**Background**

Small manufacturers and integrators want to automate assembly, transfer and pick-and-place on benches between existing machines. They buy from a catalogue, bolt the robot down themselves and expect it to run two shifts. We need a compact six-axis industrial arm for them. It runs from our existing separate cabinet, which feeds six 220 V servo motors, 2.2 kW rated in all.

**Goals**

- Payload 7 kg, with its centre of gravity up to 50 mm ahead of the tool flange.
- Reach 700 mm from the base axis to the wrist centre.
- At least 300° of turn about the base.
- At least 200°/s on the first three axes and 400°/s on the wrist axes.
- Repeatability ±0.03 mm.
- Two air lines and a small signal cable for the gripper, brought up to the elbow. No cable or hose may hang outside on the way.
- Position kept for six months without power.
- The cable set can be replaced on site without cutting or soldering.

**Constraints**

- 600 arms a year.
- Works cost of the arm below €5,500, without the cabinet.
- Mass below 40 kg, so that two people can place it.
- The foot with its sockets, mating plugs off, fits on 250 × 350 mm of bench. It is held by four M10 bolts on a 160 mm square.
- Tool flange to ISO 9409-1-31.5-4-M5.
- IP65, for splashes and dust in a workshop at 0 to 40 °C.
- Every joint holds its load when power fails. The base, shoulder, elbow and wrist-bend joints have mechanical stops that catch the loaded arm at full speed.

We assemble, wire and test in house, and have turning, milling and grinding. Our suppliers cover forging, extrusion, sheet metal, die, sand and investment casting, plastics, rubber, gears, springs, electronics, plating and painting.

# The design

**What 7 kg at full stretch asks of each joint**

I set the shoulder axis 50 mm ahead of the base axis, the upper arm at 330 mm, and the forearm at 335 mm with a 35 mm offset. Reach to the wrist centre is 50 + 330 + √(335² + 35²) = 717 mm. The flange lies another 91 mm out, so the load acts 141 mm from the wrist centre.

I take the wrist as 2 kg, the forearm as 3.2, the elbow as 3.4 and the upper arm as 10, all estimates. With the arm level, the payload puts 68.7 N × 0.807 m = 55 N m on the shoulder and the links add about 58.

| Axis | Motor | Total ratio | Holding, N m | Rated / peak, N m | Speed, °/s |
|---|---|---|---|---|---|
| 1 | 750 W | 101 | none | 167 / 304 | 270 |
| 2 | 750 W | 100 | 113 | 140 / 204 | 240 |
| 3 | 400 W | 101 | 48 | 64 / 107 | 300 |
| 4 | 100 W | 76.5 | 10 | 17 / 44 | 450 |
| 5 | 100 W | 81 | 10 | 18 / 29 | 450 |
| 6 | 100 W | 51 | none on centre | 9 / 23 | 720 |

The rated figure is the lower of two: the motor's torque through the gearing at 70 % efficiency, and the reducer's average limit. For two-shift work this figure, not the peak, must cover holding. The fastest motor turns at 6,120 rpm of its 6,500. The motors add up to the cabinet's 2.2 kW.

**Gears on the right, cables on the left**

| Question | Chosen | Alternative, and why it loses |
|---|---|---|
| Joint form | Forks: reducer in the right cheek, bearing in the left | Links hung on one side: one reducer bearing takes all the tilt, and cables need a hollow gear at every joint |
| Reduction | Strain wave units | Planetary gears: 3 arc minutes of play is 0.7 mm at 807 mm |
| Motor 1 | Beside the axis, with a belt to a hollow reducer | Motor on the axis: it blocks the cables' way up |
| Motor 3 | Mid-arm, with a 160 mm belt drive | On the elbow axis: motor and gear, 141 mm long, outrun the 114 mm fork, and the 50 mm motor tail would fill the bearing that the cables pass through |
| Link bodies | Sand castings | Milled from solid: the upper arm alone starts as about 8 litres, or 22 kg |

The cost aim decides the last row. Die casting also loses, because the closed rooms need cores that a steel die cannot withdraw.

**Six drives in little width**

Motor 2 lies inside the shoulder and drives its reducer directly. Its tail passes through a 92 mm hub bore and ends under the left cover. Motor 6 sits in the wrist and also drives directly. Axes 1, 3, 4 and 5 have toothed belts. Each of their motor plates slides 1.5 mm either way to set tension.

Axes 1 and 4 use hollow reducers, lined with acetal sleeves on the slow output side, so that no cable touches a spinning bore. Axis 5 takes a flat unit, 18.5 mm deep, to keep the fork narrow. The input shafts of axes 3 and 5 run in a ball bearing on each side of the cam. Under its lip seal each shaft is hardened to 55 HRC.

**Holding and stopping**

Every motor has a spring-applied brake. The shoulder needs 113 / 100 = 1.1 N m at the motor and the brake gives 3.2.

Axis 1 is awkward. Its two buffers are each 80 mm long at 81 mm radius, about 57°. In the path of a fixed stop they would leave less than 250° of turn. They therefore lie in a groove below the turret's pin, which pushes a sliding block into them. That allows ±170°.

The shoulder lands on two polyurethane bumpers. The arm's wall is thickened to about 11 mm there, for a force estimated at 14 to 18 kN. Elbow and wrist have cast lugs that run into buffers in the left supports.

**Pieces and how they are made**

| Pieces | Material | Process | What it asks of the shape |
|---|---|---|---|
| Base, turret, upper arm, elbow housing, forearm, wrist body, three side supports | A356 | Sand cast, milled, painted | 1.5° draft, 2 mm stock on seats |
| Top ring, three hubs, wrist adapter, nose | 6061-T6 | Turned, drilled | Seats concentric |
| Shoulder adapter, two input shafts, tool flange | C45 | Turned, blackened; shafts also ground | Grinding stock on journals |
| Four motor plates | S235 | Laser cut, bored, tapped, zinc plated | Pilot cut undersize, then bored |
| Stop block | S355 | Laser cut, zinc plated | Flat profile |
| Two brackets, bottom cover | DC01 | Laser cut, brackets bent, zinc plated | 2 and 1.5 mm sheet |
| Connector plate, battery cover, turret lid | 5052-H32 | Laser cut, painted | Plate 8 mm, for blind threads |
| Two sleeves, loop guide | Acetal | Turned | Plain bores |
| Six side covers, elbow cap | ABS | Injection moulded | No slides; one forearm cover fits both sides |
| Gaskets | EPDM foam | Die cut | Squeezed from 1.5 to 1 mm |
| Buffers | Nitrile, polyurethane | Die cut | Constant section |
| Battery board | FR4 | Etched and populated | Four post holes |

Reducers, motors, belts, pulleys, bearings, seals, bumpers, clips and connectors are bought.

**Cables through five joints**

The cables rise through axis 1, cross to the left cheek and roll round motor 2. They then run up inside the arm and pass through axis 4. Lined clips, or a tie at the last motor, grip them on both sides of each joint they cross, so no plug takes the twist.

The cable allows 360° in 500 mm. Axis 1 therefore needs 170/360 × 500 = 236 mm free, and axis 4 needs 264 mm. About 300 mm is laid at each, to be confirmed on the first harness.

The slim power plug is 7 × 10 mm, 12.2 mm corner to corner, and passes the narrowest hole, a 14 mm grommet. Laid flat, it also passes the 8 mm gap round motor 2's brake. Air and signals end on top of the elbow housing. A 2.6 Ah cell feeds the encoders' turn counters. It sits behind its own two-screw cover, so it is changed without taking off the connector plate.

**Building up and taking apart**

1. Reducer 1 and its pulley are built on the top ring and lowered into the base, and motor 1 follows from below. The turret is bolted on through its floor.
2. The upper arm goes against the turret's right cheek, and the left support closes the fork.
3. Elbow, forearm and wrist follow in turn.
4. The tested harness is drawn up from the base with its plugs on, and each clip is tightened with its joint at mid-travel.
5. Covers go on last, and the axes are mastered at their notches.

For service, jacking threads push the side supports off their dowels. Motor 1 and the harness's clip in the base are reached from below, so the arm must leave the bench for either.

**Check against the brief**

- Payload: holding torque met on every axis by estimate; the tilting loads on the reducers' bearings are to be tested. Lifting at full stretch leaves 204 − 113 = 91 N m for acceleration.
- Reach: met, 717 mm. Base turn: met, 340°.
- Speed: met by the gearing, at least 240°/s on axes 1 to 3 and 450°/s on the wrist; to be timed with the payload.
- Repeatability, IP65, 0 to 40 °C and two-shift life: to be tested.
- Tool lines inside up to the elbow: met.
- Position memory: 2.6 Ah / 0.3 mA = 8,700 h, about a year; met by calculation.
- Cable replacement: the harness unplugs as far as the forearm, to be tried on the first arm. **Missed at axis 5**, where the cables are motor 6's own leads and change with the motor. Before release, motor 6 must get plugs of its own inside the wrist; the room for them has to be worked out, and the wrist may grow.
- Mass: 36 kg rated, while the estimates, with the base and turret included, add up to about 37. That leaves 3 kg under 40 on a guess, so it isn't shown: the pieces have to be added up from the model, and the arm weighed.
- Foot: met, 208 × 298 mm over the connector, or 216 × 304 with the top ring above it. Bolt square: met. Tool flange: met in its sizes, though the recesses for eight screw heads nick its 40 mm rim by 1 mm.
- Holding without power: the brakes' ratings cover it (axis 3 needs 48 / 101 = 0.5 of 1.5 N m, axes 4 and 5 at most 0.13 of 0.32), but axes 1, 3, 4 and 5 hold through a belt; to be tested.
- Stops: **missed on axis 3**. The loaded forearm brings ½ × 2.0 × 5.24² = 27 J and the buffer takes about 20. The controller must slow the axis near its limits, but a stop has to work without it: before release, both buffers in the arm support must grow until they take the 27 J, and what motor 3's rotor, its torque and the load's weight add, with some to spare. Their length has to be worked out, and may cost several degrees of elbow travel at either end. **Missed on axis 1** too: the payload alone brings ½ × 7 × 0.857² × 4.71² = 57 J, while its buffer, 80 × 14 × 10 mm against axis 3's 26 × 30 × 11 and of softer rubber, takes at most about 26. **Missed on axis 5** as well: the payload's 4.3 J, 29 N m of drive over 8° (4.0 J) and the weight (1.4 J) make 9.7, against about 8. Both pairs of buffers, with their grooves in the top ring and the forearm support, must grow likewise. **Missed on axis 2** at the rear: the payload brings ½ × 7 × 0.807² × 4.19² = 40 J and the links about 20 more, while the rear bumper, 90 × 16 × 12 mm and also softer than axis 3's buffers, takes at most about 40. It must grow too, with its seat on the turret. The front bumper is to be tested, and buffers are changed after a crash.
- Cost: not costed; quotes and our own hours per arm are needed before release. Sand castings, laser-cut plates, the shared forearm cover and one 100 W motor size serve it.
- Volume: 600 a year isn't shown; those hours have to be set against our machines and benches.

The model doesn't yet have any of the changes due before release: motor 6 still lacks plugs of its own inside the wrist, the arm support still has the elbow buffers that take about 20 J, and the buffers of axes 1 and 5 and the rear bumper of axis 2 are still the small ones.

Some weak spots remain. A brake stop on axis 2 puts an estimated 279 N m on a reducer with a repeated peak of 204, one on axis 3 up to 1.5 × 101 = 152 N m on a reducer with 107, and one on axis 1 up to 3.2 × 101 = 323 N m on a reducer with 304, so all three must stay rare and be tested. First the reducer maker's limits for single shocks have to be set against them. Near some limits a rolled forearm can reach the upper arm, or a bent one the base, and only the controller prevents it.

design.py (build123d, millimetres) builds the pieces and their assembly, and ends with product, the parts list, where each made piece names the folder of its shop programs. Its other words: bodies: what moves as one, the first standing still; joins: how the copies of a body hold; joints: a tree, each at 0 in the pose drawn; couples: gears, screws, belts and cables; cables: drawn only; order: each copy with the way it comes from, and how far; show: about six seconds of the product at work; stands: false if it is held, hung or bolted down; mounted: what a wall, door or bench holds; carries: the load of its use; yearly: how many are made in a year; spec: the ratings, loads, sizes and flows of such a product; drives: what moves each axis; tools: tool points with their payload. Part 1 of 5:

FILE: design.py
import math
from bisect import bisect
from collections import defaultdict, namedtuple
from functools import cache
from itertools import accumulate

from build123d import *


# The robot faces +x. Belts lie on its right (-y) and cables on its left (+y). Each link has a frame of its own, with x along the link.
# A spot is (y, z) on an X face, (x, z) on a Y face and (x, y) on a Z face; a level is the third coordinate.

Flat = namedtuple("Flat", "name side top floor corners")  # a milled face or pocket, cut from side
Bore = namedtuple("Bore", "name side top floor d fit spot island", defaults=(False, (0, 0), 0))  # a round seat; a fit is H7, with a lead-in
Backface = namedtuple("Backface", "name side level d hole spot", defaults=((0, 0),))  # a round seat behind a wall, reached through its hole
Groove = namedtuple("Groove", "name side top floor spot radius angles width")
Slot = namedtuple("Slot", "name side top floor ends width fit", defaults=(False,))  # a fit has its flanks finished
Holes = namedtuple("Holes", "name side top kind d depth spots through sink", defaults=(False, None))  # sink: diameter and depth for the head
Screws = namedtuple("Screws", "name size length side seat face spots head", defaults=("Cap",))  # the heads look toward side and bear at seat; the thread begins at face
Dowels = namedtuple("Dowels", "d length face spots")
Gear = namedtuple("Gear", "size ratio average peak d pilot ring stack screw outer inner bore hub grams")
Hollow = namedtuple("Hollow", "shaft end tail cover cover_height boss boss_height sleeve_screws")
Motor = namedtuple("Motor", "watts torque holds top_speed frame corners flange pilot pilot_height circle screw shaft shaft_length stator brake cap length key key_at outlet grams")
Plug = namedtuple("Plug", "body tongue socket along")  # each across, along the motor and long; along: its place on the socket block
Pulley = namedtuple("Pulley", "pitch teeth belt bore key nose nose_length flanged", defaults=(0, 0, False))
Belt = namedtuple("Belt", "motor driven length")
Bearing = namedtuple("Bearing", "name bore d width")
Input = namedtuple("Input", "bearing tail seal boss")  # the bearings on both sides of a wave generator, the outside of the lip seal, and the boss in the cheek
Stop = namedtuple("Stop", "radius width depth buffer striker angle stroke")  # the groove; the length of a buffer in it; the width and angle of what strikes that; the degrees that it gives
Hub = namedtuple("Hub", "pilot pilot_end flange face top bearing bearing_at bore mouth")
Cover = namedtuple("Cover", "rows frame lean wall screw spots cut gate")


def polar(radius, angle, centre=(0, 0)):
    return centre[0] + radius * math.cos(math.radians(angle)), centre[1] + radius * math.sin(math.radians(angle))


def circle_of(count, diameter, start=0, centre=(0, 0)):
    return [polar(diameter / 2, start + 360 * k / count, centre) for k in range(count)]


def both_sides(*spots):
    return [(a, side * b) for a, b in spots for side in ((1, -1) if b else (1,))]


def four_corners(a, b, centre=(0, 0)):
    return [(centre[0] + i * a, centre[1] + j * b) for i, j in ((1, 1), (-1, 1), (-1, -1), (1, -1))]


def mirrored(*corners):
    """A whole outline from its corners (a, b, radius) on the side b > 0."""
    return [*corners, *((a, -b, radius) for a, b, radius in corners[::-1])]


def rectangle(a, b, radius=0):
    return [(a[0], b[0], radius), (a[1], b[0], radius), (a[1], b[1], radius), (a[0], b[1], radius)]


def shifted(corners, by, turn=0):
    """An outline turned about its origin, and then moved."""
    cos, sin = polar(1, turn)
    return [(c[0] * cos - c[1] * sin + by[0], c[0] * sin + c[1] * cos + by[1], *c[2:]) for c in corners]


def pitch_radius(pulley):
    return pulley.teeth * pulley.pitch / (2 * math.pi)


def centres(belt):
    """The distance between a belt's pulleys."""
    large, small = pitch_radius(belt.driven), pitch_radius(belt.motor)
    straight = (belt.length - math.pi * (large + small)) / 4
    return straight + math.sqrt(straight**2 - (large - small) ** 2 / 2)


# ---------------------------------------------------------------- axes

SHOULDER_HEIGHT, SHOULDER_AHEAD = 375, 50
UPPER_ARM_LENGTH, ELBOW_OFFSET, FOREARM_LENGTH, FLANGE_REACH = 330, 35, 335, 91
LEAN, RISE = 27, 18  # the upper arm leans back from upright; the forearm rises from level
SHOULDER_FORWARD, SHOULDER_BACK = 135, 100  # from upright
ELBOW_DOWN, ELBOW_UP = 70, 205  # from a forearm square to the upper arm
TURRET_SWING, FOREARM_ROLL, WRIST_BEND, FLANGE_TURN = 170, 190, 120, 360  # each way
OVERTRAVEL = 0.5  # from a limit of axis 2, 3 or 5 to its buffer
SHOULDER, ELBOW, WRIST = (SHOULDER_AHEAD, SHOULDER_HEIGHT), (UPPER_ARM_LENGTH, 0), (FOREARM_LENGTH, 0)  # each as a spot on the link before it
ROLL_AXIS = (0, ELBOW_OFFSET)

# ---------------------------------------------------------------- shop sizes

FAR = 600  # beyond any piece
DRAFT = 1.5  # on cast and moulded faces
STOCK = 2  # machining stock on castings
PRINT, CORE_EDGE = 15, 3  # a core stands this far out of its casting; radius on its edges
LEAD_IN = 0.5  # chamfer on seats and spigots
PLAY, WIDE_PLAY = 0.02, 0.08  # off the diameter of a spigot that slips into its seat, under and over 100 across
BOND = 0.025  # on the diameter of a bearing's seat or journal: room for retaining compound
PIN_GRIP = 0.03  # a stop pin's hole is cut with an undersize dowel reamer
KEY_GRIP = 0.02  # a keyway in a shaft is this much narrower than its key (P9)
RUNNING_GAP, CAST_GAP = 1, 2  # between a link and the next: machined faces, cast faces
FLOAT = 0.5  # left between two faces that must not meet
SEAM = 1  # between a side support's cast edge and the casting beside it; filled with sealant
PITCH, FINE = {3: 0.5, 4: 0.7, 5: 0.8, 6: 1, 8: 1.25, 12: 1, 16: 1.5}, (12, 16)  # the fine threads take fittings
CLEARANCE = {3: 3.4, 4: 4.5, 5: 5.5, 6: 6.6, 10: 11}
COUNTERBORE = {3: 6, 4: 8, 5: 9.5, 6: 11}
CAP_HEAD, HEXAGON = {3: 5.5, 4: 7, 5: 8.5, 6: 10}, {3: 2.5, 4: 3, 5: 4, 6: 5}  # ISO 4762
NUT = (4, 7, 3.2)  # ISO 4032: thread, across flats, height
SUNK_HEAD = 2.24  # ISO 10642, over the thread's diameter
KEY_DEPTHS = {2: (1.2, 1), 4: (2.5, 1.8), 5: (3, 2.3), 6: (3.5, 2.8)}  # DIN 6885: in the shaft, in the hub
DRILL_POINT = 0.364  # depth of a 140 degree point over its radius
REAM_STOCK, GRIND_STOCK = 0.1, 0.1  # a side
CORD, RING_GROOVE, RING_DEPTH = 2, 2.8, 1.5  # all O-rings
GASKET, GASKET_GAP, GASKET_WIDTH = 1.5, 1, 5  # closed-cell foam: free, squeezed, across
COLLAR, SHIM = {3: 5.5, 4: 7}, (4, 8, GASKET_GAP)  # they stand in a gasket's holes and take the screws' force: on a moulded cover; DIN 988, under a flat one
LEDGE, CHEEK_RIM = 0.5, 6  # a cover stands this far inside its seat; width of the seat round a cheek's pocket
COVER_FLOOR, COVER_BOSS = 3, {3: 9.5, 4: 12}  # under a cover's screw; the boss round it
GATE_PAD, GATE_SPOTS = (6, 0.5), {"turret": (20, 327), "arm": (255, 4), "forearm": (250, 0)}  # inside a side cover's crown, across and high: the sprue is cut off on it
BELT_SLIDE, NARROWEST_SLOT = 1.5, 3.6  # a motor plate slides this far each way; what the laser cuts in it
NOTCH, NOTCH_DEPTH = 4, 2  # each joint has a pair of zero notches, and is mastered with a key that enters both
DOWEL_SLIDE = 0.5  # a dowel that only clocks a piece stands in a slot, which is this much longer each way
HEAD_BOSS = 3  # a cast boss under a screw's head is this much wider than its spot face
JACK_THREAD = 4  # two screws in these threads push a side support off its dowels

# ---------------------------------------------------------------- bought units

GEARS = {  # strain wave reducers; z = 0 is the back of the outer ring; outer and inner: screws and their circle; hub: from, to
    1: Gear(32, 80, 167, 304, 142, 110, 28, 42, 5, (12, 132), (16, 100), 36, (0, 37), 4200),
    2: Gear(25, 100, 140, 204, 110, 85, 24, 34, 4, (12, 102), (16, 77), 19, (11, 33), 1310),
    3: Gear(20, 100, 64, 107, 90, 70, 20.5, 29, 3, (12, 84), (16, 62), 12, (5.5, 26), 810),
    4: Gear(17, 50, 34, 44, 80, 60, 19, 26.5, 3, (12, 74), (16, 54), 19, (0, 22), 1000),
    5: Gear(17, 80, 19, 29, 80, 60, 15, 18.5, 3, (12, 74), (16, 54), 8, (4.5, 16), 420),
    6: Gear(14, 50, 9, 23, 70, 50, 16.5, 23.5, 3, (8, 64), (8, 44), 8, (6, 19.5), 410),
}
HOLLOW = {1: Hollow(44, 54, 23.5, 99, 12, 0, 0, (4, 58)), 4: Hollow(25, 25, 18.5, 53, 10, 44, 11.5, (3, 34))}
OUTER_START, INNER_START = {1: 15, 2: 0, 3: 0, 4: 15, 5: 15, 6: 22.5}, {1: 11.25, 2: 11.25, 3: 0, 4: 0, 5: 0, 6: 22.5}  # angle of the first screw
OUTER_TAPPED = (2, 3, 5)  # these are screwed on from outside, through a cheek
GEAR_THREAD, GEAR_SEAL, CUP_WALL = 2.7, 3, 0.6  # depth of the threads over their size; section of the lip seal; wall of the flexspline

# z = 0 is the flange's face; holds: the brake's torque; outlet: sockets at the side or rear, or flying leads, with their angle and the way along y that they leave
MOTOR_750 = Motor(750, 2.39, 3.2, 6000, 80, 102, 10, 70, 3, 90, 6, 19, 35, 58, 76, 40, 112, (6, 20), 23, ("side", 45, -1), 2700)
MOTOR_400 = Motor(400, 1.27, 1.5, 6000, 60, 80, 7, 50, 3, 70, 5, 14, 30, 60, 54, 50, 112, (5, 16), 20, ("rear", 0, 1), 1600)
MOTOR_100 = Motor(100, 0.32, 0.32, 6500, 40, 54, 5, 30, 2.5, 46, 4, 8, 25, 46, 38, 36, 92, (2, 10), 19, ("side", 0, -1), 600)
WRIST_MOTOR = MOTOR_100._replace(outlet=("leads", 0, 1))
MOTORS = {1: MOTOR_750, 2: MOTOR_750, 3: MOTOR_400, 4: MOTOR_100, 5: WRIST_MOTOR, 6: WRIST_MOTOR}
SHAFT_SCREW = {750: (6, 16), 400: (5, 12), 100: (3, 8)}  # into the end of the shaft
ENCODER_LENGTH, SOCKET_BLOCK, SOCKET_MOUTH = 22, (12, 14), 2  # the block across and long; its mouth lies this far past the motor's middle
LEAD_BLOCK, LEAD_LEVELS = (6, 8), {"slim power": 3.5, "encoder": 8.5}  # across and long; from the motor's tail
BRAKE_THREADS = (4, 7, circle_of(4, 50, 10))  # in the back of the 750 W brake: size, depth, spots
PLUGS = {  # none mates with another's socket; all but the first pass every hub, sleeve and grommet on their way
    "power": Plug((10, 14, 12), (8.4, 12.6, 8), (12, 16, 24), 8), "slim power": Plug((7, 10, 12), (5.6, 8.6, 8), (9, 12, 24), 8),
    "encoder": Plug((8, 6, 8), (6.4, 4.4, 5), (10, 8, 16), 18.5), "signal": Plug((7, 7, 9), (5.4, 5.4, 5), (9, 9, 16), 0)}
TONGUE_PLAY = 0.05  # a side, in its socket

TOOTH = {5: (1.17, 0.57, 2.16, 3.05, 1.5), 3: (0.8, 0.38, 1.28, 1.8, 0.8)}  # HTD: the belt's back and land from its pitch line, a groove's depth and width, a flange
BELTS = {  # one pulley of each pair has flanges, which guide the belt; it slides sideways onto the plain one
    1: Belt(Pulley(5, 32, 15, 19, 6, 26, 1.5), Pulley(5, 40, 15, 36.5, 0, 60, 3, True), 350),
    3: Belt(Pulley(5, 24, 9, 14, 5, 20, 2.5, True), Pulley(5, 24, 9, 12, 4), 440),
    4: Belt(Pulley(3, 24, 6, 8, 2), Pulley(3, 36, 6, 19.5, 0, 33, 7, True), 177),
    5: Belt(Pulley(3, 24, 6, 8, 2, 10.5, 1.5, True), Pulley(3, 24, 6, 8, 2), 300),
}
SET_SCREW = {5: (4, 6), 3: (3, 4)}  # by the belt's pitch

BEARING_100, BEARING_50, BEARING_30 = Bearing("Shoulder", 100, 116, 8), Bearing("Elbow", 50, 65, 7), Bearing("Wrist", 30, 42, 7)
BEARING_6901, BEARING_688, BEARING_106 = Bearing("6901", 12, 24, 6), Bearing("688", 8, 16, 5), Bearing("MR106", 6, 10, 3)
INPUT_SHAFTS = {3: Input(BEARING_6901, BEARING_688, 20, 34), 5: Input(BEARING_688, BEARING_106, 14, 24)}
SEAL_WIDTH, SHAFT_HEAD, END_FLOAT = 4, 1.5, 0.1  # of an input shaft
TRACK_WIDTH, TRACK_DEPTH, TRACK_HRC = 6, 0.6, 55  # under its lip seal it is induction-hardened, and plunge-ground without lead
MOTOR_SEALS = {n: MOTORS[n].pilot + 3 for n in (2, 6)}  # these motors close a grease room, and have an O-ring of this bore under the flange
STOPS = {1: Stop(81, 14, 10.5, 80, 28, 120, 15), 3: Stop(81, 30, 11.5, 26, 16, 15, 4.5), 5: Stop(52, 13, 8, 24, 16, 0, 8)}  # over its stroke the buffer of axis 3 takes about 20 J, that of axis 5 about 8 J
STOP_PIN, STOP_WALL, STOP_FLANK = (12, 24), 3, 11  # of axis 1; behind the grooves of axes 3 and 5; the cut round their lugs
BUMPERS, BUMPER_FLOOR, BUMPER_WELL = {"Bumper": (16, 90, 12), "Tall bumper": (18, 90, 24)}, 4, 8.5  # of axis 2; under and round their screws' heads
AIR_UNION, TOOL_SOCKET = (12, 20, 14, 8), (16, 12, 18, 12)  # thread, its length, across flats, height
AIR_TUBE, TUBE_END, FITTING_HEXAGON = 4, 8, 4  # a tube is pushed in until it ends TUBE_END from the hexagon
CLIP_WALL, CLIP_WIDTH, CLIP_EAR = 2, 10, 6  # rubber-lined P-clips, DIN 3016; the screw stands CLIP_EAR beyond the bore
BUNDLES = {1: 15, 3: 13, 4: 8, 5: 6}  # their bores, by axis: each is 0.4 to 1 under its packed bundle, and grips it
TIE_WIDTH, TIE_STRAP, TIE_HEAD, GROMMET_LIP = 2.5, 1, 4, 2  # the tie on motor 6, and the grommet
LUG_LENGTH, LUG_BARREL, LUG_SHEET = 14, 4.4, 1  # ring terminals, from the screw

# ---------------------------------------------------------------- base

DRUM_RADIUS, BASE_TOP, BASE_WALL = 102, 182, 6
BOX_BACK, BOX_HALF, BOX_TOP, BOX_BLEND, BOX_EDGE = -158, 65, 179, 10, 5
FOOT_HALF, FOOT_CORNER, FOOT_TOP, FOOT_RELIEF, FOOT_PAD = 104, 26, 15.5, 5, 66
ANCHOR_SPOTS, ANCHOR_SEAT = four_corners(80, 80), 15  # four M10 on a 160 square
FOOT_DOWELS = both_sides((-73, 94))
PAD_SIZE, PAD_HEIGHT, PAD_FACE, PAD_HOLES = (84, 20), 171, 103.5, 30  # for DIN 580 M8 lifting eyes; the threads lie below the top face
EYE_THREAD = 15  # deep
FLOOR_TOP, FLOOR_OPENING, OPENING_HALF, REAR_WALL, REAR_OPENING = 17, 82, 48, 11, (24, 163)
BOTTOM_SHEET, BOTTOM_RADIUS = 1.5, 96
BOTTOM_SCREWS = Screws("bottom cover screws", 4, 8, "-Z", FOOT_RELIEF - GASKET_GAP - BOTTOM_SHEET, FOOT_RELIEF,
                       both_sides(*(polar(89, a) for a in (0, 45, 90, 135)), (-102, 55), (-140, 55), (BOX_BACK + 7, 0)), "Button")

PANEL_SHEET, PANEL_OUTLINE = 8, rectangle((-64, 64), (6, 178), 4)  # thick enough for blind threads
PANEL_INSIDE = BOX_BACK - GASKET_GAP
PANEL_OUTSIDE = PANEL_INSIDE - PANEL_SHEET
PANEL_SCREWS = Screws("connector plate screws", 4, 14, "-X", PANEL_OUTSIDE, BOX_BACK, [(y, z) for y in (-56, 56) for z in (17, 67, 117, 167)], "Button")
CONNECTOR_AT, CONNECTOR_FLANGE, CONNECTOR_HOOD, CONNECTOR_CUT, CONNECTOR_DEPTH = (22, 111), (43, 113, 4), (43, 93, 29), (35, 86), 18  # size 16B
CONNECTOR_SCREWS = Screws("connector screws", 4, 8, "-X", PANEL_OUTSIDE - CONNECTOR_FLANGE[2], PANEL_OUTSIDE, four_corners(16, 51.5, CONNECTOR_AT))
BOARD_SIZE, BOARD_AT, BOARD_HOLES, BOARD_POST = (44, 84, 1.6), (-23, 116), four_corners(18.5, 38.5), (3, 6, 4)  # the post: thread, height, stud
BOARD_SPOTS, BOARD_LEVEL = shifted(BOARD_HOLES, BOARD_AT), PANEL_INSIDE + BOARD_POST[1]
BOARD_SCREWS = Screws("board screws", 3, 6, "+X", BOARD_LEVEL + BOARD_SIZE[2], BOARD_LEVEL, BOARD_SPOTS)
ENCODER_SOCKETS = {n: (9 * (-1) ** n, 27 - 12 * ((n - 1) // 2)) for n in GEARS}  # on the board
CABINET_SOCKET, BATTERY_SOCKET, BOARD_PLUG = (0, -12), (-8, -33), 9
BATTERY, BATTERY_AT, HOLDER, HOLDER_FLOOR = (14.5, 50.5), (0, 36), (58, 17, 12), 2  # ER14505, in a holder on a cover of its own
BATTERY_WINDOW, BATTERY_COVER = (shifted(rectangle((-a, a), (-b, b), 3), BATTERY_AT) for a, b in ((31, 10), (45, 16)))
BATTERY_LEVEL, BATTERY_SHEET = PANEL_OUTSIDE - GASKET_GAP, 3
BATTERY_COVER_SCREWS = Screws("battery cover screws", 4, 8, "-X", BATTERY_LEVEL - BATTERY_SHEET, PANEL_OUTSIDE, shifted([(-38, 0), (38, 0)], BATTERY_AT), "Button")
AIR_INLETS = [(-38, 63), (-19, 63)]
PANEL_EARTHS = {"plate": (22, 62), "to the turret": (22, 51), "to the arm": (-8, 53)}
BASE_EARTH, EARTH_PAD, EARTH_LEVEL = (38, 152), 18, BOX_BACK + REAR_WALL + 5

RING_RADIUS, RING_TOP, RING_SPIGOT, RING_DECK = 108, 200, 171.5, 162
CHANNEL_RADIUS, CHANNEL_FLOOR, GEAR_1_SEAT = 88, 195, 174
STOP_1_ANGLE, STOP_BLOCK_SHEET, STOP_BLOCK_NOSE = STOPS[1].angle, 12, 13  # the block slides between two buffers; the turret's pin stands opposite
STOP_1_FLOOR, STOP_1_PIN, STOP_PIN_TOP = CHANNEL_FLOOR - STOPS[1].depth, polar(STOPS[1].radius, STOP_1_ANGLE + 180), CHANNEL_FLOOR + FLOAT + STOP_PIN[1]
ZERO_1 = [polar(radius, 112.5) for radius in (105, 114)]
RING_DOWEL = Dowels(5, 10, BASE_TOP, [polar(95, 22.5)])
RING_SEAL, RING_SEAL_LEVEL, GEAR_1_SEAL = 168, 173, 108
DRAIN_ANGLE, DRAIN_WIDTH = 157.5, 5  # lets water out of the stops' channel
RING_SCREWS = Screws("top ring screws", 6, 20, "+Z", 193, BASE_TOP, circle_of(8, 190))
POST_1, PLATE_1_SHEET = (6, 35, 8), 6
PLATE_1_TOP = RING_DECK - POST_1[1]
MOTOR_1_FACE, MOTOR_1_AT = PLATE_1_TOP - PLATE_1_SHEET, (-centres(BELTS[1]), 0)
PLATE_1_OUTLINE = mirrored((56, 30, 8), (43, 66, 8), (-43, 66, 8), (-62, 42, 10), (-127, 42, 8))
PLATE_1_SCREWS = Screws("motor plate screws", 6, 16, "-Z", MOTOR_1_FACE, PLATE_1_TOP, [polar(65, a) for a in (60, 120, 240, 300)])
PULLEY_1_CIRCLE, PLATE_1_WINDOW = (6, 45), 60
BRACKET_SHEET, BRACKET_CORNER, BRACKET_ENDS, BRACKET_EDGE, BRACKET_FOOT = 2, 3, (-22, 64), 67, 46  # the level of its lower edge; its foot's reach
BRACKET_WEB = BUNDLES[1] / 2 + CLIP_WALL
BRACKET_SCREWS = Screws("bracket screws", 4, 8, "-Z", MOTOR_1_FACE - BRACKET_SHEET, MOTOR_1_FACE, [(-12, 38), (46, 38)])
BASE_CLIP = (BUNDLES[1], (0, 85), BRACKET_WEB, 180)  # bore, the bundle's spot, level of the seat, angle of the ear
BASE_SOCKETS = {"power 2": (23, 98), "power 3": (40, 98), "power 6": (55, 98), "power 4": (23, 80), "power 5": (40, 80), "signal": (55, 80)}  # the arm's harness unplugs here
SLEEVE_1 = (34, 30, 68, 4, 126)  # outside, bore, flange, its thickness, level of the free end

# ---------------------------------------------------------------- turret

TURRET_TILT = 60  # its sections stand across a line through the shoulder at this angle
TURRET_ROWS = [(-215, -113, 34, 108, 3.4), (-170, -115, 52, 108, 3.4), (-127, -105, 70, 108, 3.8), (-75, -81, 77, 108, 4.5), (-35, -71, 76, 108, 5), (0, -68, 74, 108, 5)]
TURRET_SEAT, TURRET_GAP, TURRET_WALL = 80, 56, 6
SKIRT_RADIUS, SKIRT_BOTTOM, SKIRT_TOP = 111, RING_TOP + RUNNING_GAP, 209
SLOT_FLOOR, SLOT_HALF = 264, 63
BUMPER_SEATS = [((-70.5, 276.7), 26.5), ((71.5, 255.8), -29.5)]  # behind and ahead: the middle of each, and the slope of the upper arm where it lands
BUMPER_PLACES = [Pos(x, 0, z) * Rot(0, -slope, 0) for (x, z), slope in BUMPER_SEATS]
BUMPER_SCREWS = Screws("bumper screws", 4, 10, "+Z", BUMPER_FLOOR, 0, both_sides((0, 30)), "Button")
GEAR_1_FACE = GEAR_1_SEAT + GEARS[1].stack
TURRET_FLOOR, TURRET_HOLE, TURRET_MOUTH, TURRET_RECESS = 225, 72, 109, (146, 209)
TURRET_FLANGE, TURRET_WINDOW, MOUTH_HALF, CHEEK_POCKET, CHEEK_POCKET_END = 44, 32, 46.5, 18, -45
ZERO_2 = (63, 66, 78)  # the notches begin at these radii in the support and in the arm, and end at the last
TURRET_COVER_HEIGHT, TURRET_COVER_FOOT = 15, 213
TURRET_COVER_SPOTS = [(9, 417), (91.5, 416.5), (-37, 350), (-56, 220), (61, 220), (78, 304)]
TURRET_DIMPLES, DIMPLE = [(6, 302), (27, 302)], (9, 1)
TURRET_PORT = (18, (-30, 232), 84, 75)  # a round recess in the front: diameter, spot, from, to
TURRET_SUPPORT_SCREWS = Screws("support screws", 5, 16, "+Y", 63, TURRET_GAP, four_corners(52, 9, (0, 246)))
TURRET_DOWELS, TURRET_JACKS = Dowels(5, 10, TURRET_GAP, [(-42, 246), (42, 246)]), [(-52, 246), (52, 246)]
LID_SHEET, LID_OUTLINE, LID_SEAT = 3, rectangle((-61, 61), (-54, 54), 26), rectangle((-62, 115), (-55, 65), 25)  # the seat runs out ahead and to the left
LID_SCREWS = Screws("lid screws", 4, 10, "+Z", SLOT_FLOOR + GASKET_GAP + LID_SHEET, SLOT_FLOOR, four_corners(44, 45), "Button")
GEAR_2_SEAT, GEAR_2_SEAL = -72, 80
TURRET_CLIP, TURRET_EARTH = (BUNDLES[1], (43.6, 266.8), 68, 65), (60, 305)  # on the support

# ---------------------------------------------------------------- upper arm

ARM_ROWS = [(0, -66, 66, 72, 6), (45, -63, 56, 64, 5), (90, -59, 48, 62, 4), (135, -55, 62, 88, 5), (180, -50, 72, 92, 5), (230, -50, 72, 92, 5), (280, -58, 69, 92, 5),
            (UPPER_ARM_LENGTH, -65, 65, 92, 5)]
ARM_SEAT, ARM_SIDE, ARM_GAP, ARM_WALL, THROAT_WALL = 72, 54, 57, 5, 4
LANDING_WALL, LANDING_LENGTH, LANDING_TAPER = 11, 36, 4  # the wall is thickened inward where a bumper lands, and runs out at 1 in 4
LANDINGS = [Rot(0, 90 - angle, 0) * Pos(-SHOULDER_AHEAD, 0, -SHOULDER_HEIGHT) * seat * Pos(0, 0, size[2])  # the top of each bumper, where the arm meets it
            for angle, seat, size in zip((-SHOULDER_BACK - OVERTRAVEL, SHOULDER_FORWARD + OVERTRAVEL), BUMPER_PLACES, BUMPERS.values())]
SCOOP_ANGLE, SCOOP_HALF, SCOOP_DEPTH, SCOOP_CORNER = 74, 60, 57.5, 20  # room for the folded forearm, along its taper, when it has squeezed its buffer
MOTOR_3_AT, MOTOR_3_TURN = polar(centres(BELTS[3]), 174.5, ELBOW), 90 - SCOOP_ANGLE  # one side of the motor lies along the scoop
CHEEK_FOOT, CHEEK_FOOT_AT, CHEEK_TAPER = 53.5, (175.5, 12), 2  # each cheek ends in a cone, which clears the turret at the rear bumper
THROAT = [(216, -90), (216, 18), (173, 93)]  # its slope clears the forearm at the upper buffer
SCOOP_RELIEF = rectangle((103, 240), (-49.5, 30), 11)  # the same in the side support, along the folded forearm
BACK_RELIEF = rectangle((108, 170), (-15, 42), 11)  # in both cheeks, for the covers of the raised forearm
ARM_COVER_FOOT, ARM_COVER_HEIGHT, ARM_COVER_STATIONS, ARM_LEDGE = (51.5, 23), 26, (230, 255, 280, 305, UPPER_ARM_LENGTH), 1.5  # the ledge takes up the casting's tolerance
ARM_COVER_SPOTS = [(380, -11), (285, -42), (204, -31), *(polar(43.5, a, CHEEK_FOOT_AT) for a in (205, 125)), (237, 54), (314, 52)]
GEAR_2_FACE = GEAR_2_SEAT + GEARS[2].stack
SHOULDER_WALL, ADAPTER_FACE, ADAPTER_D, ADAPTER_SPIGOT, ADAPTER_BORE, SPIGOT_LENGTH = -29, -22, 104, 63, 40, 7  # the wave generator passes the spigot's bore
ADAPTER_SCREWS = Screws("adapter screws", 5, 16, "+Y", ADAPTER_FACE, SHOULDER_WALL, circle_of(4, 93))
SHOULDER_HUB = Hub(106, 44, 121, 48, ARM_SIDE, BEARING_100, TURRET_GAP, 92, 98)
SHOULDER_HUB_SCREWS = Screws("hub screws", 3, 12, "+Y", SHOULDER_HUB.top, SHOULDER_HUB.face, circle_of(8, 113, 22.5), "Countersunk")
MOTOR_3_FACE, PLATE_3_SHEET, PULLEY_3_LEVEL = -61, 5, -73
PLATE_3_OUTLINE = shifted([(31, 29, 8), (15, 41, 6), (0, 41, 4), (-3, 30, 3), (-31.5, 30, 8), (-31, -29, 8), (-15, -41, 6), (15, -41, 6), (31, -29, 8)], MOTOR_3_AT, MOTOR_3_TURN)
PLATE_3_RECESS = shifted([(34, 31.5, 7), (17, 42, 7), (-3, 42, 5.5), (-6, 31.5, 2), (-34, 31.5, 9), (-34, -31.5, 7), (-17, -42, 7), (17, -42, 7), (34, -31.5, 7)], MOTOR_3_AT, MOTOR_3_TURN)
MOTOR_3_OPENING = shifted(rectangle((-33.5, 33.5), (-31, 31), 9), MOTOR_3_AT, MOTOR_3_TURN)
PLATE_3_SCREWS = Screws("motor plate screws", 4, 12, "-Y", MOTOR_3_FACE - PLATE_3_SHEET, MOTOR_3_FACE, shifted([(7, 35.5), (-8, -35.5), (8, -35.5)], MOTOR_3_AT, MOTOR_3_TURN))
GEAR_3_SEAT, GEAR_3_SEAL, ZERO_3 = -64, 62, (54, 66)
ARM_FLANGE, ARM_NOTCH = 44, shifted(rectangle((15, 42), (-13, 13), 10), MOTOR_3_AT, 162)
ARM_WINDOW = [(128, 14, 9), (160, 2, 10), (188, 8, 6), (185, 28, 6), (135, 39, 12)]  # it passes the harness and bares motor 3's plugs
ARM_SUPPORT_SCREWS = Screws("support screws", 5, 16, "+Y", 62, ARM_SIDE, [(170, 53), (204, 23), (203, 1), (146, -13)])
ARM_DOWELS, ARM_JACKS = Dowels(5, 10, ARM_SIDE, [(186, 46), (138, 2)]), [(211, 12), (157, -13.5)]
ARM_POCKET, ARM_CLIP, ARM_EARTHS = 8, (BUNDLES[3], (196, 39), 68, 90), [(224, -4), (222, 12)]
BRAKE_BACK = ADAPTER_FACE + MOTORS[2].length - ENCODER_LENGTH
LOOP_RADIUS, LOOP_ANGLE = 38.5, 280  # the harness rolls onto this circle round motor 2, and ends in a clip there
SHOULDER_CLIP = (BUNDLES[1], polar(LOOP_RADIUS, LOOP_ANGLE), BRAKE_BACK, LOOP_ANGLE - 180)
GUIDE_BORE, GUIDE_D, GUIDE_TOP, GUIDE_END = 41, 60, BRAKE_BACK + 19.5, 262  # half a ring that it rolls on, which ends at this angle
GUIDE_SCREWS = Screws("guide screws", 4, 25, "+Y", GUIDE_TOP, BRAKE_BACK, BRAKE_THREADS[2][1:3])

# ---------------------------------------------------------------- elbow housing

ELBOW_ROWS = [(-56, -36, 85, 52, 3.2), (0, -30, 90, 52, 3.2), (50, -20, 89, 52.5, 2.4), (96, -18, 88, 53, 2)]
ELBOW_BARREL, ELBOW_SIDE, ELBOW_BACK, ELBOW_FRONT, ELBOW_WALL = 60, ARM_GAP - CAST_GAP, -52, 92, 4.5
GEAR_3_FACE, ELBOW_GEAR_WALL = GEAR_3_SEAT + GEARS[3].stack, -28
ELBOW_HUB = Hub(70, 47, 100, 51, ARM_GAP - RUNNING_GAP, BEARING_50, 58, 40, 56)
ELBOW_HUB_SCREWS = Screws("hub screws", 4, 12, "+Y", ELBOW_HUB.top, ELBOW_HUB.face, circle_of(6, 81, 30), "Countersunk")
ELBOW_CLIP, ELBOW_EARTHS, ZERO_4 = (BUNDLES[3], (18.5, 35), ELBOW_BACK, 0), [(-39, 40), (-39, 28)], [polar(radius, 30) for radius in (47, 57)]
SERVICE_PAD, SERVICE_LEVEL, SERVICE_WALL = rectangle((-39, 29), (3, 55), 7), 81, 6  # for a tool's air and signals
AIR_OUTLETS, TOOL_SOCKET_AT = [(-3, 16), (16, 16)], (-25, 16)
GEAR_4_SEAT, GEAR_4_WALL = 68.5, 58
POST_4, POST_4_SEAT, PLATE_4_SHEET = (4, 25, 8), 75, 5
MOTOR_4_FACE, MOTOR_4_AT = GEAR_4_WALL - POST_4[1] - PLATE_4_SHEET, (0, ELBOW_OFFSET - centres(BELTS[4]))
PLATE_4_SCREWS = Screws("motor plate screws", 4, 12, "-X", MOTOR_4_FACE, MOTOR_4_FACE + PLATE_4_SHEET, [polar(32, a, ROLL_AXIS) for a in (30, 120, 330)])  # a key reaches each through the rear opening
PLATE_4_OUTLINE = [(-21, -28, 4), (21, -28, 4), (21, 2, 6), (33.5, 11, 4), (33.5, 26, 3), (21, 26, 3), (21, 44, 3), (33.5, 44, 3), (33.5, 58, 3), (4, 58, 6), (-8, 70, 4), (-22, 70, 6)]  # it slides out under the fittings
ELBOW_OPENING = [(-34, -29, 10), (34, -29, 10), (34, 29, 2), (25, 29, 3), (25, 41, 3), (34, 41, 2), (34, 74, 10), (-34, 74, 10)]  # with an ear for the clip
ELBOW_REAR_WALL = 9
ELBOW_CAP, ELBOW_CAP_HEIGHT, ELBOW_CAP_EDGE = rectangle((-50.5, 50.5), (-34.5, 83.5), 35), 19.5, 9
ELBOW_CAP_SCREWS = Screws("cap screws", 3, 8, "-X", ELBOW_BACK - GASKET_GAP - COVER_FLOOR, ELBOW_BACK, four_corners(39, 41, (0, 24.5)))
SLEEVE_4, SMALL_GROMMET = (17.5, 14.5, 42, 3, 39), (18, 14, PLATE_4_SHEET)  # the grommet: hole, bore, sheet

# ---------------------------------------------------------------- forearm

FOREARM_ROWS = [(89, -53, 53, 53, 2), (118, -53, 53, 61, 3.2), (165, -53, 53, 64, 4), (250, -48, 48, 66, 5), (FOREARM_LENGTH, -45, 45, 68, 6)]
FOREARM_BACK, FOREARM_SEAT, FOREARM_GAP, FOREARM_THROAT, FOREARM_WALL = ELBOW_FRONT + RUNNING_GAP, 51, 39, 256, 4.5
FOREARM_COVER_STATIONS = [(114, 5.5, 3), (160, 7.5, 3), (205, 12.5, 3), (250, 13, 3.5), (FOREARM_LENGTH, 13, 3.5)]
FOREARM_COVER_SPOTS = both_sides((121, 31), (176, 39), (257, 36), (FOREARM_LENGTH, 35), (FOREARM_LENGTH + 35, 0))
GEAR_4_FACE, FOREARM_ROOT = GEAR_4_SEAT + GEARS[4].stack, 102
THROAT_HOLE, FOREARM_HATCH = 63, rectangle((128, 172), (-27, 27), 8)
FOREARM_ROOM = FOREARM_SEAT - FOREARM_WALL - 2  # half its width inside
ROOT_CLIP, FOREARM_EARTHS = (BUNDLES[4], (160, -9), -FOREARM_ROOM, 90), [(146, 11.5), (146, 21.5)]  # on the right wall
SOCKET_BRACKET_ENDS, SOCKET_BRACKET_WEB, SOCKET_BRACKET_SPAN, SOCKET_SHELF = (132, 166), -23, (-35.5, 22), 29  # in the hatch
SOCKET_BRACKET_SCREWS = Screws("socket bracket screws", 3, 8, "+Y", FOREARM_SEAT + BRACKET_SHEET, FOREARM_SEAT, [(140, -31), (158, -31)], "Button")
LEAD_SOCKETS = {f"{kind} {n}": (x, z) for kind, x in (("power", 143), ("encoder", 159)) for n, z in ((5, -8.5), (6, 12))}  # the wrist's motors unplug here
SOCKET_PLAY = 0.2  # in the bracket's windows
MOTOR_5_AT, MOTOR_5_FACE, PLATE_5_SHEET, PULLEY_5_LEVEL = (FOREARM_LENGTH - centres(BELTS[5]), 0), -35, 5, -52
PLATE_5_OUTLINE = mirrored((22, 21, 4), (12, 32, 4), (-12, 32, 4), (-22, 21, 4))
PLATE_5_RECESS = mirrored((27.5, 21.5, 5.5), (14, 33.5, 5.5), (-14, 33.5, 5.5), (-27.5, 21.5, 5.5))
MOTOR_5_OPENING = rectangle((-27, 27), (-21, 21), 6.5)
PLATE_5_SCREWS = Screws("motor plate screws", 3, 12, "-Y", MOTOR_5_FACE - PLATE_5_SHEET, MOTOR_5_FACE, four_corners(7, 27, MOTOR_5_AT))
GEAR_5_SEAT, GEAR_5_SEAL, ZERO_5, ZERO_5_ANGLE = -45, 54, (42.5, 49), 60
FOREARM_SEAM, FOREARM_FLANGE = 184, 32.5
FOREARM_WINDOW = [(192, -31, 6), (206, -31, 4), (212, -21, 6), (242, -21, 14), (242, 21, 14), (208, 21, 8), (192, 14, 6)]
FOREARM_SUPPORT_SCREWS = Screws("support screws", 4, 12, "+Y", 44.5, FOREARM_GAP, both_sides((220, 32), (248, 26)))
FOREARM_DOWELS, FOREARM_JACKS = Dowels(4, 8, FOREARM_GAP, [(200, 30), (249, -12)]), both_sides((234, 28))
FOREARM_POCKET, FOREARM_CLIP = 7, (BUNDLES[5], (250, 14), 49, -90)

# ---------------------------------------------------------------- wrist

WRIST_ROWS = [(-25, -38, 38, 33, 4), (15, -39, 39, 36, 2.8), (61, -37.5, 37.5, 37.5, 2)]
WRIST_BARREL, WRIST_SIDE, WRIST_FRONT, WRIST_WALL = 44, FOREARM_GAP - CAST_GAP, 57, 4.5
GEAR_5_FACE, WRIST_ROOM = GEAR_5_SEAT + GEARS[5].stack, (-21, 27.5, 42)
WRIST_HUB = Hub(62, 30, 80, 34, FOREARM_GAP - RUNNING_GAP, BEARING_30, 40, 22, 30)
WRIST_HUB_SCREWS = Screws("hub screws", 3, 10, "+Y", WRIST_HUB.top, WRIST_HUB.face, [polar(35, a) for a in (30, 90, 150, 210, 270, 320)], "Countersunk")  # they fit one way only
WRIST_EARTH, WRIST_TIE = (6, 21), -21  # on the hub; along motor 6
MOTOR_6_FACE, WRIST_ADAPTER_SEAT, GEAR_6_SEAT, WRIST_MOUTH, GEAR_6_SEAL = 47, 51.5, 54.5, 56, 53
GEAR_6_FACE = GEAR_6_SEAT + GEARS[6].stack
NOSE_D, NOSE_FRONT, FLANGE_D, ZERO_6 = 75, 84, 54, (24.5, 31, 41)
NOSE_SCREWS = Screws("nose screws", 3, 35, "+X", 80.5, WRIST_ADAPTER_SEAT, circle_of(*GEARS[6].outer, OUTER_START[6]))
TOOL_RIM, TOOL_RECESS, TOOL_CIRCLE, TOOL_SCREW, TOOL_DEPTH = 40, 20, 31.5, 5, 6  # ISO 9409-1-31.5-4-M5
TOOL_SHOULDER = FLANGE_REACH - TOOL_DEPTH  # it stands clear of the nose


# ---------------------------------------------------------------- plain solids

def place(side, level, spot=(0, 0), turn=0):
    """A place on a face that looks toward side ("+X" to "-Z"), with z pointing out of it and x at the angle turn."""
    k, sign = "XYZ".index(side[1]), 1 if side[0] == "+" else -1
    origin = [*spot[:k], level, *spot[k:]]
    return Plane(origin, x_dir=(0, 1, 0) if k == 0 else (1, 0, 0), z_dir=[sign * (i == k) for i in range(3)]).location * Rot(0, 0, turn if side in ("+X", "-Y", "+Z") else -turn)


def rod(axis, d, start, end, spot=(0, 0), draft=0):
    """A round bar along an axis, d across at start; with draft it widens toward end."""
    plane, length = Plane(place("+-"[end < start] + axis, start, spot)), abs(end - start)
    if draft:
        return Solid.make_cone(d / 2, d / 2 + length * math.tan(math.radians(draft)), length, plane)
    return Solid.make_cylinder(d / 2, length, plane)


def block(x=(-FAR, FAR), y=(-FAR, FAR), z=(-FAR, FAR)):
    return Solid.make_box(x[1] - x[0], y[1] - y[0], z[1] - z[0], Plane((x[0], y[0], z[0])))


def outline(corners, grow=0):
    """A flat face from corners (a, b) or (a, b, radius), with its edge moved out by grow."""
    with BuildSketch() as sketch:
        Polygon(*(c[:2] for c in corners), align=None)
        for c in corners:
            if c[2:] and c[2]:
                fillet(sketch.vertices().sort_by_distance(c[:2])[0], c[2])
        if grow:
            offset(amount=grow)
    return sketch.face()


def plane_at(axis, level):
    """The plane across an axis on which a sketch's points are spots."""
    return Plane(place({"X": "+X", "Y": "-Y", "Z": "+Z"}[axis], level))


def prism(axis, corners, start, end, grow=0):
    """An outline drawn along an axis."""
    return Solid.extrude(plane_at(axis, start) * outline(corners, grow), [(end - start) * (a == axis) for a in "XYZ"])


def turned(corners):
    """An outline of (radius, z) swept round z."""
    return Solid.revolve(Plane.XZ * outline(corners), 360, Axis.Z)


def broken(corners):
    """An outline with its corners (a, b, chamfer) cut off."""
    out = []
    for k, c in enumerate(corners):
        ways = [(Vector(*corners[(k + i) % len(corners)][:2]) - Vector(*c[:2])).normalized() for i in (-1, 1)]
        out += [(c[0] + way.X * c[2], c[1] + way.Y * c[2]) for way in ways] if c[2:] else [c]
    return out


def half_section(axis, corners):
    """A face from corners (radius, level) or (radius, level, chamfer), to be revolved about the axis."""
    return place("+" + axis, 0) * Plane.XZ.location * outline(broken(corners))


def between(axis, low, high, half_width):
    """The room between two cast faces across X or Z, which lie at low and high where y is half_width and take their draft from the parting at y = 0."""
    rise = half_width * math.tan(math.radians(DRAFT))
    corners = [(low + rise, -2 * half_width), (low - rise, 0), (low + rise, 2 * half_width), (high - rise, 2 * half_width), (high + rise, 0), (high - rise, -2 * half_width)]
    return prism("Z", corners, -FAR, FAR) if axis == "X" else prism("X", [c[::-1] for c in corners], -FAR, FAR)


def beyond(point, way):
    """The room on one side of a cast or moulded face through point, which leans back with its draft as y grows."""
    normal = (Vector(way) - Vector(0, math.tan(math.radians(DRAFT)), 0)).normalized()
    return Plane(point, z_dir=normal).location * block(z=(0, FAR))


# ---------------------------------------------------------------- sculpted solids

def quarter(x, mid, reach, wide, fullness, lean):
    """A quarter of a section at x, from the parting (y = 0, z = mid + reach) to the crown (y = wide, z = mid). Fullness 2 is an ellipse, 6 nearly square."""
    slim = math.copysign(min(math.tan(math.radians(lean)) * abs(wide), 0.6 * abs(reach)), reach)
    turns = [k * math.pi / 600 for k in range(300)]
    fine = [Vector(x, wide * (rise := math.sin(t) ** (2 / fullness)), mid + (reach - slim * rise) * math.cos(t) ** (2 / fullness)) for t in turns] + [Vector(x, wide, mid)]
    run = [0, *accumulate((b - a).length for a, b in zip(fine, fine[1:]))]
    spots = [(bisect(run, s := run[-1] * k / 8) - 1, s) for k in range(1, 8)]
    points = [fine[0], *(fine[i] + (fine[i + 1] - fine[i]) * ((s - run[i]) / (run[i + 1] - run[i])) for i, s in spots), fine[-1]]
    ways = [way.normalized() * (run[-1] / 8) for way in (Vector(0, wide, -slim), Vector(0, 0, -reach))]
    return Edge.make_spline(points, ways, parameters=list(range(9)), scale=False)


def row_at(rows, x):
    """The row at x, on curves that pass through the given rows, run level at both ends and never overshoot."""
    rates = [[(v - u) / (b[0] - a[0]) for u, v in zip(a, b)] for a, b in zip(rows, rows[1:])]
    slopes = [[0] * 5, *([2 * p * q / (p + q) if p * q > 0 else 0 for p, q in zip(a, b)] for a, b in zip(rates, rates[1:])), [0] * 5]
    k = min(max(bisect([r[0] for r in rows], x) - 1, 0), len(rows) - 2)
    h = rows[k + 1][0] - rows[k][0]
    t = (x - rows[k][0]) / h
    weights = ((1 + 2 * t) * (1 - t) ** 2, t * t * (3 - 2 * t), t * (1 - t) ** 2 * h, t * t * (t - 1) * h)
    return (x, *(sum(w * v for w, v in zip(weights, values)) for values in list(zip(rows[k], rows[k + 1], slopes[k], slopes[k + 1]))[1:]))


def hull(rows, wall=0, barrels=(True, True), lean=DRAFT, half=False):
    """A smooth solid along x through rows (x, z0, z1, half width, fullness). Each end is half a barrel about y, or cut square. wall shrinks it to the room inside; half keeps y > 0."""
    count = max(round((rows[-1][0] - rows[0][0]) / 14), 6)
    laid = [row_at(rows, rows[0][0] + (rows[-1][0] - rows[0][0]) * k / count) for k in range(count + 1)]
    signs = ((1, 1), (-1, 1)) if half else ((1, 1), (-1, 1), (-1, -1), (1, -1))
    sections = [[quarter(x, (z0 + z1) / 2, a * ((z1 - z0) / 2 - wall), b * (wide - wall), fullness, lean) for a, b in signs] for x, z0, z1, wide, fullness in laid]
    wires = [Wire(edges + [Edge.make_line(edges[0] @ 0, edges[1] @ 0)] * half) for edges in sections]
    faces = [f for f in Solid.make_loft(wires).faces() if min(f.bounding_box(optimal=False).size) > 0.01]
    for k, way, barrel in ((0, -1, barrels[0]), (-1, 1, barrels[1])):
        axis = Axis((laid[k][0], 0, (laid[k][1] + laid[k][2]) / 2), (0, way, 0))
        faces += [Face.revolve(edge, 180, axis) for edge in sections[k][::3]] if barrel else [Face(wires[k])]
    if half:
        faces.append(Face(Wire([e for f in faces for e in f.edges() if abs((e @ 0.5).Y) < 1e-4])))
    return Solid(Shell(faces))


def rim(rows, seat, stations, ledge=LEDGE):
    """Rows of a cover that stands on the flat which y = seat cuts from a hull; stations are (x, height, fullness)."""
    out = []
    for x, height, fullness in stations:
        _, z0, z1, wide, n = row_at(rows, x)
        reach = ((z1 - z0) / 2 - seat * math.tan(math.radians(DRAFT))) * (1 - (seat / wide) ** n) ** (1 / n) - ledge
        out.append((x, (z0 + z1) / 2 - reach, (z0 + z1) / 2 + reach, height, fullness))
    return out


def bowl(cover, seat, depth):
    """The pocket in a cheek whose seat is at y = seat, inside the rim of its cover, less the bosses for the cover's screws."""
    lift, way = STOCK + 1, math.copysign(1, seat)
    pocket = hull([(x, z0 + CHEEK_RIM, z1 - CHEEK_RIM, depth + lift, 6) for x, z0, z1, *_ in cover.rows], lean=5, half=True)
    pocket = Pos(0, seat + way * lift, 0) * cover.frame * (pocket.mirror(Plane.XZ) if seat > 0 else pocket)
    return pocket - [rod("Y", COVER_BOSS[cover.screw] + 1, seat + way * (lift + 1), seat - way * (depth + 1), spot, 2 * DRAFT) for spot in cover.spots]


def softened(core):
    """A core with the edges of its flat faces rounded: the casting's inside corners."""
    return core.solid().fillet(CORE_EDGE, core.faces().filter_by(GeomType.PLANE).edges())


def barrel(radius, half_width, edge):
    """A drum about y with rounded edges, and draft toward both ends."""
    end = radius - half_width * math.tan(math.radians(DRAFT))
    return Rot(90, 0, 0) * turned([(0, -half_width), (end, -half_width, edge), (radius, 0), (end, half_width, edge), (0, half_width)])


# ---------------------------------------------------------------- machined features

def inward(side):
    return -1 if side[0] == "+" else 1


def tap_drill(size):
    return round(size - PITCH[size], 1)


def opposite(side):
    return "+-"[side[0] == "+"] + side[1]

def tapped(screws, wall=0, back=False):
    """The threads for a set of screws: blind, or through a wall, and then from its back if that is easier to reach."""
    side, top = (opposite(screws.side), screws.face + inward(screws.side) * wall) if back else (screws.side, screws.face)
    depth = wall or screws.length - abs(screws.face - screws.seat) + 2 * PITCH[screws.size]
    return Holes(screws.name, side, top, "tap", screws.size, round(depth, 1), screws.spots, wall > 0)


def cleared(screws, top=None, bottom=None):
    """The holes that a set of screws passes through, with their heads sunk from the level top."""
    top, bottom = screws.seat if top is None else top, screws.face if bottom is None else bottom
    if screws.head == "Countersunk":
        return Holes(screws.name, screws.side, top, "countersink", CLEARANCE[screws.size], abs(bottom - top), screws.spots, True, (SUNK_HEAD * screws.size, 0))
    sink = (COUNTERBORE[screws.size], abs(screws.seat - top)) if top != screws.seat else None
    return Holes(screws.name, screws.side, top, "drill", CLEARANCE[screws.size], abs(bottom - top), screws.spots, True, sink)


def cleared_from_back(screws):
    return Holes(screws.name, opposite(screws.side), screws.face, "drill", CLEARANCE[screws.size], abs(screws.face - screws.seat), screws.spots, True)


def head_seats(screws, top):
    return Holes(f"seats of the {screws.name}", screws.side, top, "spotface", COUNTERBORE[screws.size], abs(screws.seat - top), screws.spots)


def reamed(dowels, side):
    return Holes("dowels", side, dowels.face, "ream", dowels.d, dowels.length / 2 + 0.2, dowels.spots)


def dowel_slot(dowels, side, datum):
    """The last dowel only clocks a piece, in a slot that points at the spot which places it."""
    spot, depth = dowels.spots[-1], reamed(dowels, side).depth + FLOAT
    angle = math.degrees(math.atan2(spot[1] - datum[1], spot[0] - datum[0]))
    return Slot("dowel slot", side, dowels.face, dowels.face + inward(side) * depth, [polar(way * DOWEL_SLIDE, angle, spot) for way in (-1, 1)], dowels.d, True)


def hole_and_slot(dowels, side):
    """For the two dowels of a side support."""
    return [reamed(dowels._replace(spots=dowels.spots[:1]), side), dowel_slot(dowels, side, dowels.spots[0])]


def ring_groove(side, level, bore, spot=(0, 0)):
    """The groove in a face for an O-ring of this bore."""
    return Bore("O-ring groove", side, level, level + inward(side) * RING_DEPTH, bore + CORD + RING_GROOVE, False, spot, bore + CORD - RING_GROOVE)


def pocket_tools(f):
    """The room that a feature takes out of a piece."""
    axis, way = f.side[1], inward(f.side)
    if isinstance(f, Flat):
        return [prism(axis, f.corners, f.floor, f.top)]
    if isinstance(f, Backface):
        return [rod(axis, f.d, f.level, f.level + way * (STOCK + 1), f.spot)]
    if isinstance(f, (Groove, Slot)):
        with BuildSketch() as slot:
            SlotArc(Edge.make_circle(f.radius, Plane((*f.spot, 0)), *f.angles) if isinstance(f, Groove) else Edge.make_line(*f.ends), f.width)
        return [Solid.extrude(plane_at(axis, f.floor) * slot.face(), [(f.top - f.floor) * (a == axis) for a in "XYZ"])]
    if isinstance(f, Bore):
        r, inner, depth = f.d / 2, f.island / 2, abs(f.floor - f.top)
        mouth = [(r, -LEAD_IN), (r + LEAD_IN, 0), (r + LEAD_IN, 0.01), (inner, 0.01)] if f.fit else [(r, 0), (inner, 0)]
        return [place(f.side, f.top, f.spot) * turned([(inner, -depth), (r, -depth), *mouth])]
    r = f.d / 2
    if f.kind == "tap":
        core, end = tap_drill(f.d) / 2, f.depth + 2 * PITCH[f.d]
        threaded, drilled = (end, end + 2 * PITCH[f.d]) if f.through else (f.depth, end)
        shape = [(0, -drilled - core * DRILL_POINT), (core, -drilled), (core, -threaded), (r, -threaded)]
    elif f.kind == "spotface":
        shape = [(0, -f.depth), (r, -f.depth)]
    elif f.through:
        shape = [(0, -f.depth - 0.5), (r, -f.depth - 0.5)]
    elif f.kind == "ream":
        core = r - REAM_STOCK
        shape = [(0, -f.depth - 1 - core * DRILL_POINT), (core, -f.depth - 1), (core, -f.depth), (r, -f.depth)]
    else:
        shape = [(0, -f.depth - r * DRILL_POINT), (r, -f.depth)]
    wide, deep = f.sink or (f.d, 0)
    if f.kind == "countersink":
        shape += [(r, r - wide / 2), (wide / 2, 0)]
    elif deep:
        shape += [(r, -deep), (wide / 2, -deep)]
    shape += [(wide / 2, 0.01), (0, 0.01)]
    tool = turned(shape)
    return [place(f.side, f.top, spot) * tool for spot in f.spots]


def machine(features):
    """Cuts the features out of the piece that is being built: faces and seats one by one, then the holes."""
    for f in sorted(features, key=lambda f: isinstance(f, Holes)):
        add(pocket_tools(f), mode=Mode.SUBTRACT)


# ---------------------------------------------------------------- what the joints share

def outer_screws(n, length, side, seat, face, centre=(0, 0)):
    return Screws(f"outer ring screws of gear {n}", GEARS[n].screw, length, side, seat, face, circle_of(*GEARS[n].outer, OUTER_START[n], centre))


def inner_screws(n, length, side, seat, face):
    return Screws(f"inner ring screws of gear {n}", GEARS[n].screw, length, side, seat, face, circle_of(*GEARS[n].inner, INNER_START[n]))


def motor_screws(n, side, face, centre=(0, 0)):
    """They pass through the motor's flange into its plate or adapter."""
    m = MOTORS[n]
    return Screws("motor screws", m.screw, {750: 16, 400: 12, 100: 10}[m.watts], side, face - inward(side) * m.flange, face, circle_of(4, m.circle, 45 + MOTOR_3_TURN * (n == 3), centre))


def cover_screws(cover, seat):
    way = math.copysign(1, seat)
    return Screws("cover screws", cover.screw, {3: 8, 4: 10}[cover.screw], "+Y" if seat > 0 else "-Y", seat + way * (GASKET_GAP + COVER_FLOOR), seat, cover.spots)


def clip_screw(clip, side="+Y", length=8):
    bundle, spot, level, ear = clip
    return Screws("clip screw", 4, length, side, level - inward(side) * CLIP_WALL, level, [polar(bundle / 2 + CLIP_EAR, ear, spot)])


def clip_pad(clip, floor):
    """The cast pad under a P-clip and its screw."""
    middle = [(a + b) / 2 for a, b in zip(clip[1], clip_screw(clip).spots[0])]
    return rod("Y", clip[0] / 2 + CLIP_EAR + CLIP_WIDTH + 2, clip[2], floor - 1, middle, 20)


def earth_pads(screws, floor):
    return [rod("Y", COVER_BOSS[screws.size], screws.face, floor - 1, spot, 20) for spot in screws.spots]


def dowel_bosses(dowels, floor):
    return [rod("Y", 2 * dowels.d, dowels.face + dowels.length / 2 + 4.5, floor - 1, spot, 10) for spot in dowels.spots]


def head_bosses(screws, floor):
    """They carry the stock for the seats of a side support's screws, in its pocket"""
    return [rod("Y", COUNTERBORE[screws.size] + HEAD_BOSS, screws.seat + STOCK, floor - 1, spot, 10) for spot in screws.spots]


def output_seat(n, side, top, face):
    """In the driven link: room for the outer ring of a gear, and the pilot for its inner ring."""
    step = face - inward(side) * 3
    return [Bore("gear recess", side, top, step, GEARS[n].d + 2 * RUNNING_GAP), Bore("gear pilot", side, step, face, GEARS[n].pilot, True)]


def hub_seat(hub, screws, wall, through=True):
    return [Bore("hub recess", "+Y", hub.top + STOCK, hub.face, hub.flange + 1), Bore("hub pilot", "+Y", hub.face, wall - 1, hub.pilot, True), tapped(screws, (hub.face - wall) * through)]


def input_seat(n, cheek, seat, spot, seal):
    """In a right cheek: the seat of a gear's outer ring, and the boss for the main bearing of its input shaft."""
    top, shaft = seat + GEARS[n].hub[0], INPUT_SHAFTS[n]
    return [Bore("gear seat", "+Y", cheek, top, GEARS[n].d, True, spot), Bore("floor of the gear seat", "+Y", top, seat, GEARS[n].d, False, spot, shaft.boss),
            Bore("input bearing", "+Y", top, top - shaft.bearing.width, shaft.bearing.d + BOND, True, spot), ring_groove("+Y", seat, seal, spot)]


def seal_seat(n, seat, spot, outside):
    """It runs from the belt's side to the main bearing, and leaves that its shoulder."""
    return Bore("seal seat", "-Y", outside, seat + GEARS[n].hub[0] - INPUT_SHAFTS[n].bearing.width + 1, INPUT_SHAFTS[n].seal, True, spot)


def tail_seat(n, face):
    """In the driven link: the seat of the bearing on an input shaft's tail, with room for its inner ring."""
    b = INPUT_SHAFTS[n].tail
    return [Bore("tail bearing", "-Y", face, face + b.width, b.d + BOND, True), Holes("room for the inner ring", "-Y", face + b.width, "spotface", (b.bore + b.d) / 2, FLOAT, [(0, 0)])]


def bearing_seat(hub, face, spot):
    end = hub.bearing_at + hub.bearing.width
    return Bore("bearing seat", "-Y", face, end, hub.bearing.d + BOND, True, spot)


def buffer_sweep(stop):
    """The angle from the middle of what strikes a buffer to the centre of the buffer's round end."""
    return math.degrees(math.asin(stop.striker / 2 / stop.radius) + (stop.buffer - stop.width / 2) / stop.radius)


STOP_ANGLES = {n: (STOPS[n].angle + low, STOPS[n].angle + high) for n, low, high in (  # where the buffers are met
    (1, 0, 0), (3, -90 - ELBOW_DOWN - OVERTRAVEL, ELBOW_UP - 90 + OVERTRAVEL), (5, -WRIST_BEND - OVERTRAVEL, WRIST_BEND + OVERTRAVEL))}


def stop_grooves(n, side, face, spot):
    """The arc that holds both buffers of axis 1. A side support has one for each buffer, which runs out at its edge to let the lug in."""
    stop, (low, high) = STOPS[n], STOP_ANGLES[n]
    low, high = low - buffer_sweep(stop), high + buffer_sweep(stop)
    return [Groove("stop groove", side, face, face + inward(side) * stop.depth, spot, stop.radius, arc, stop.width) for arc in ([(low, high)] if n == 1 else [(low, -90), (90, high)])]


def stop_pads(n, face, spot, floor):
    """The metal behind a side support's grooves, in its pocket."""
    top = face + STOPS[n].depth + STOP_WALL
    with BuildPart() as pads:
        with BuildSketch(plane_at("Y", top)):
            for groove in stop_grooves(n, "-Y", face, spot):
                SlotArc(Edge.make_circle(groove.radius, Plane((*spot, 0)), *groove.angles), groove.width + 2 * STOP_WALL)
        extrude(amount=top - floor + 1, taper=-10)
    return pads.solids()


def stop_lug_outline(n, grow=0):
    stop = STOPS[n]
    reach, half = stop.width / 2 - RUNNING_GAP + grow, stop.striker / 2 + grow
    return shifted(rectangle((stop.radius - reach, stop.radius + reach), (-half, half)), (0, 0), stop.angle)


def stop_lug(n, face, root):
    """It is cast on a link's left side, and reaches into the grooves of the support whose inner face lies at y = face."""
    top = face + STOPS[n].depth - FLOAT + STOCK
    return Solid.extrude_taper(plane_at("Y", top) * outline([(*c[:2], CORE_EDGE) for c in stop_lug_outline(n, STOCK)]), (0, root - top, 0), -DRAFT)
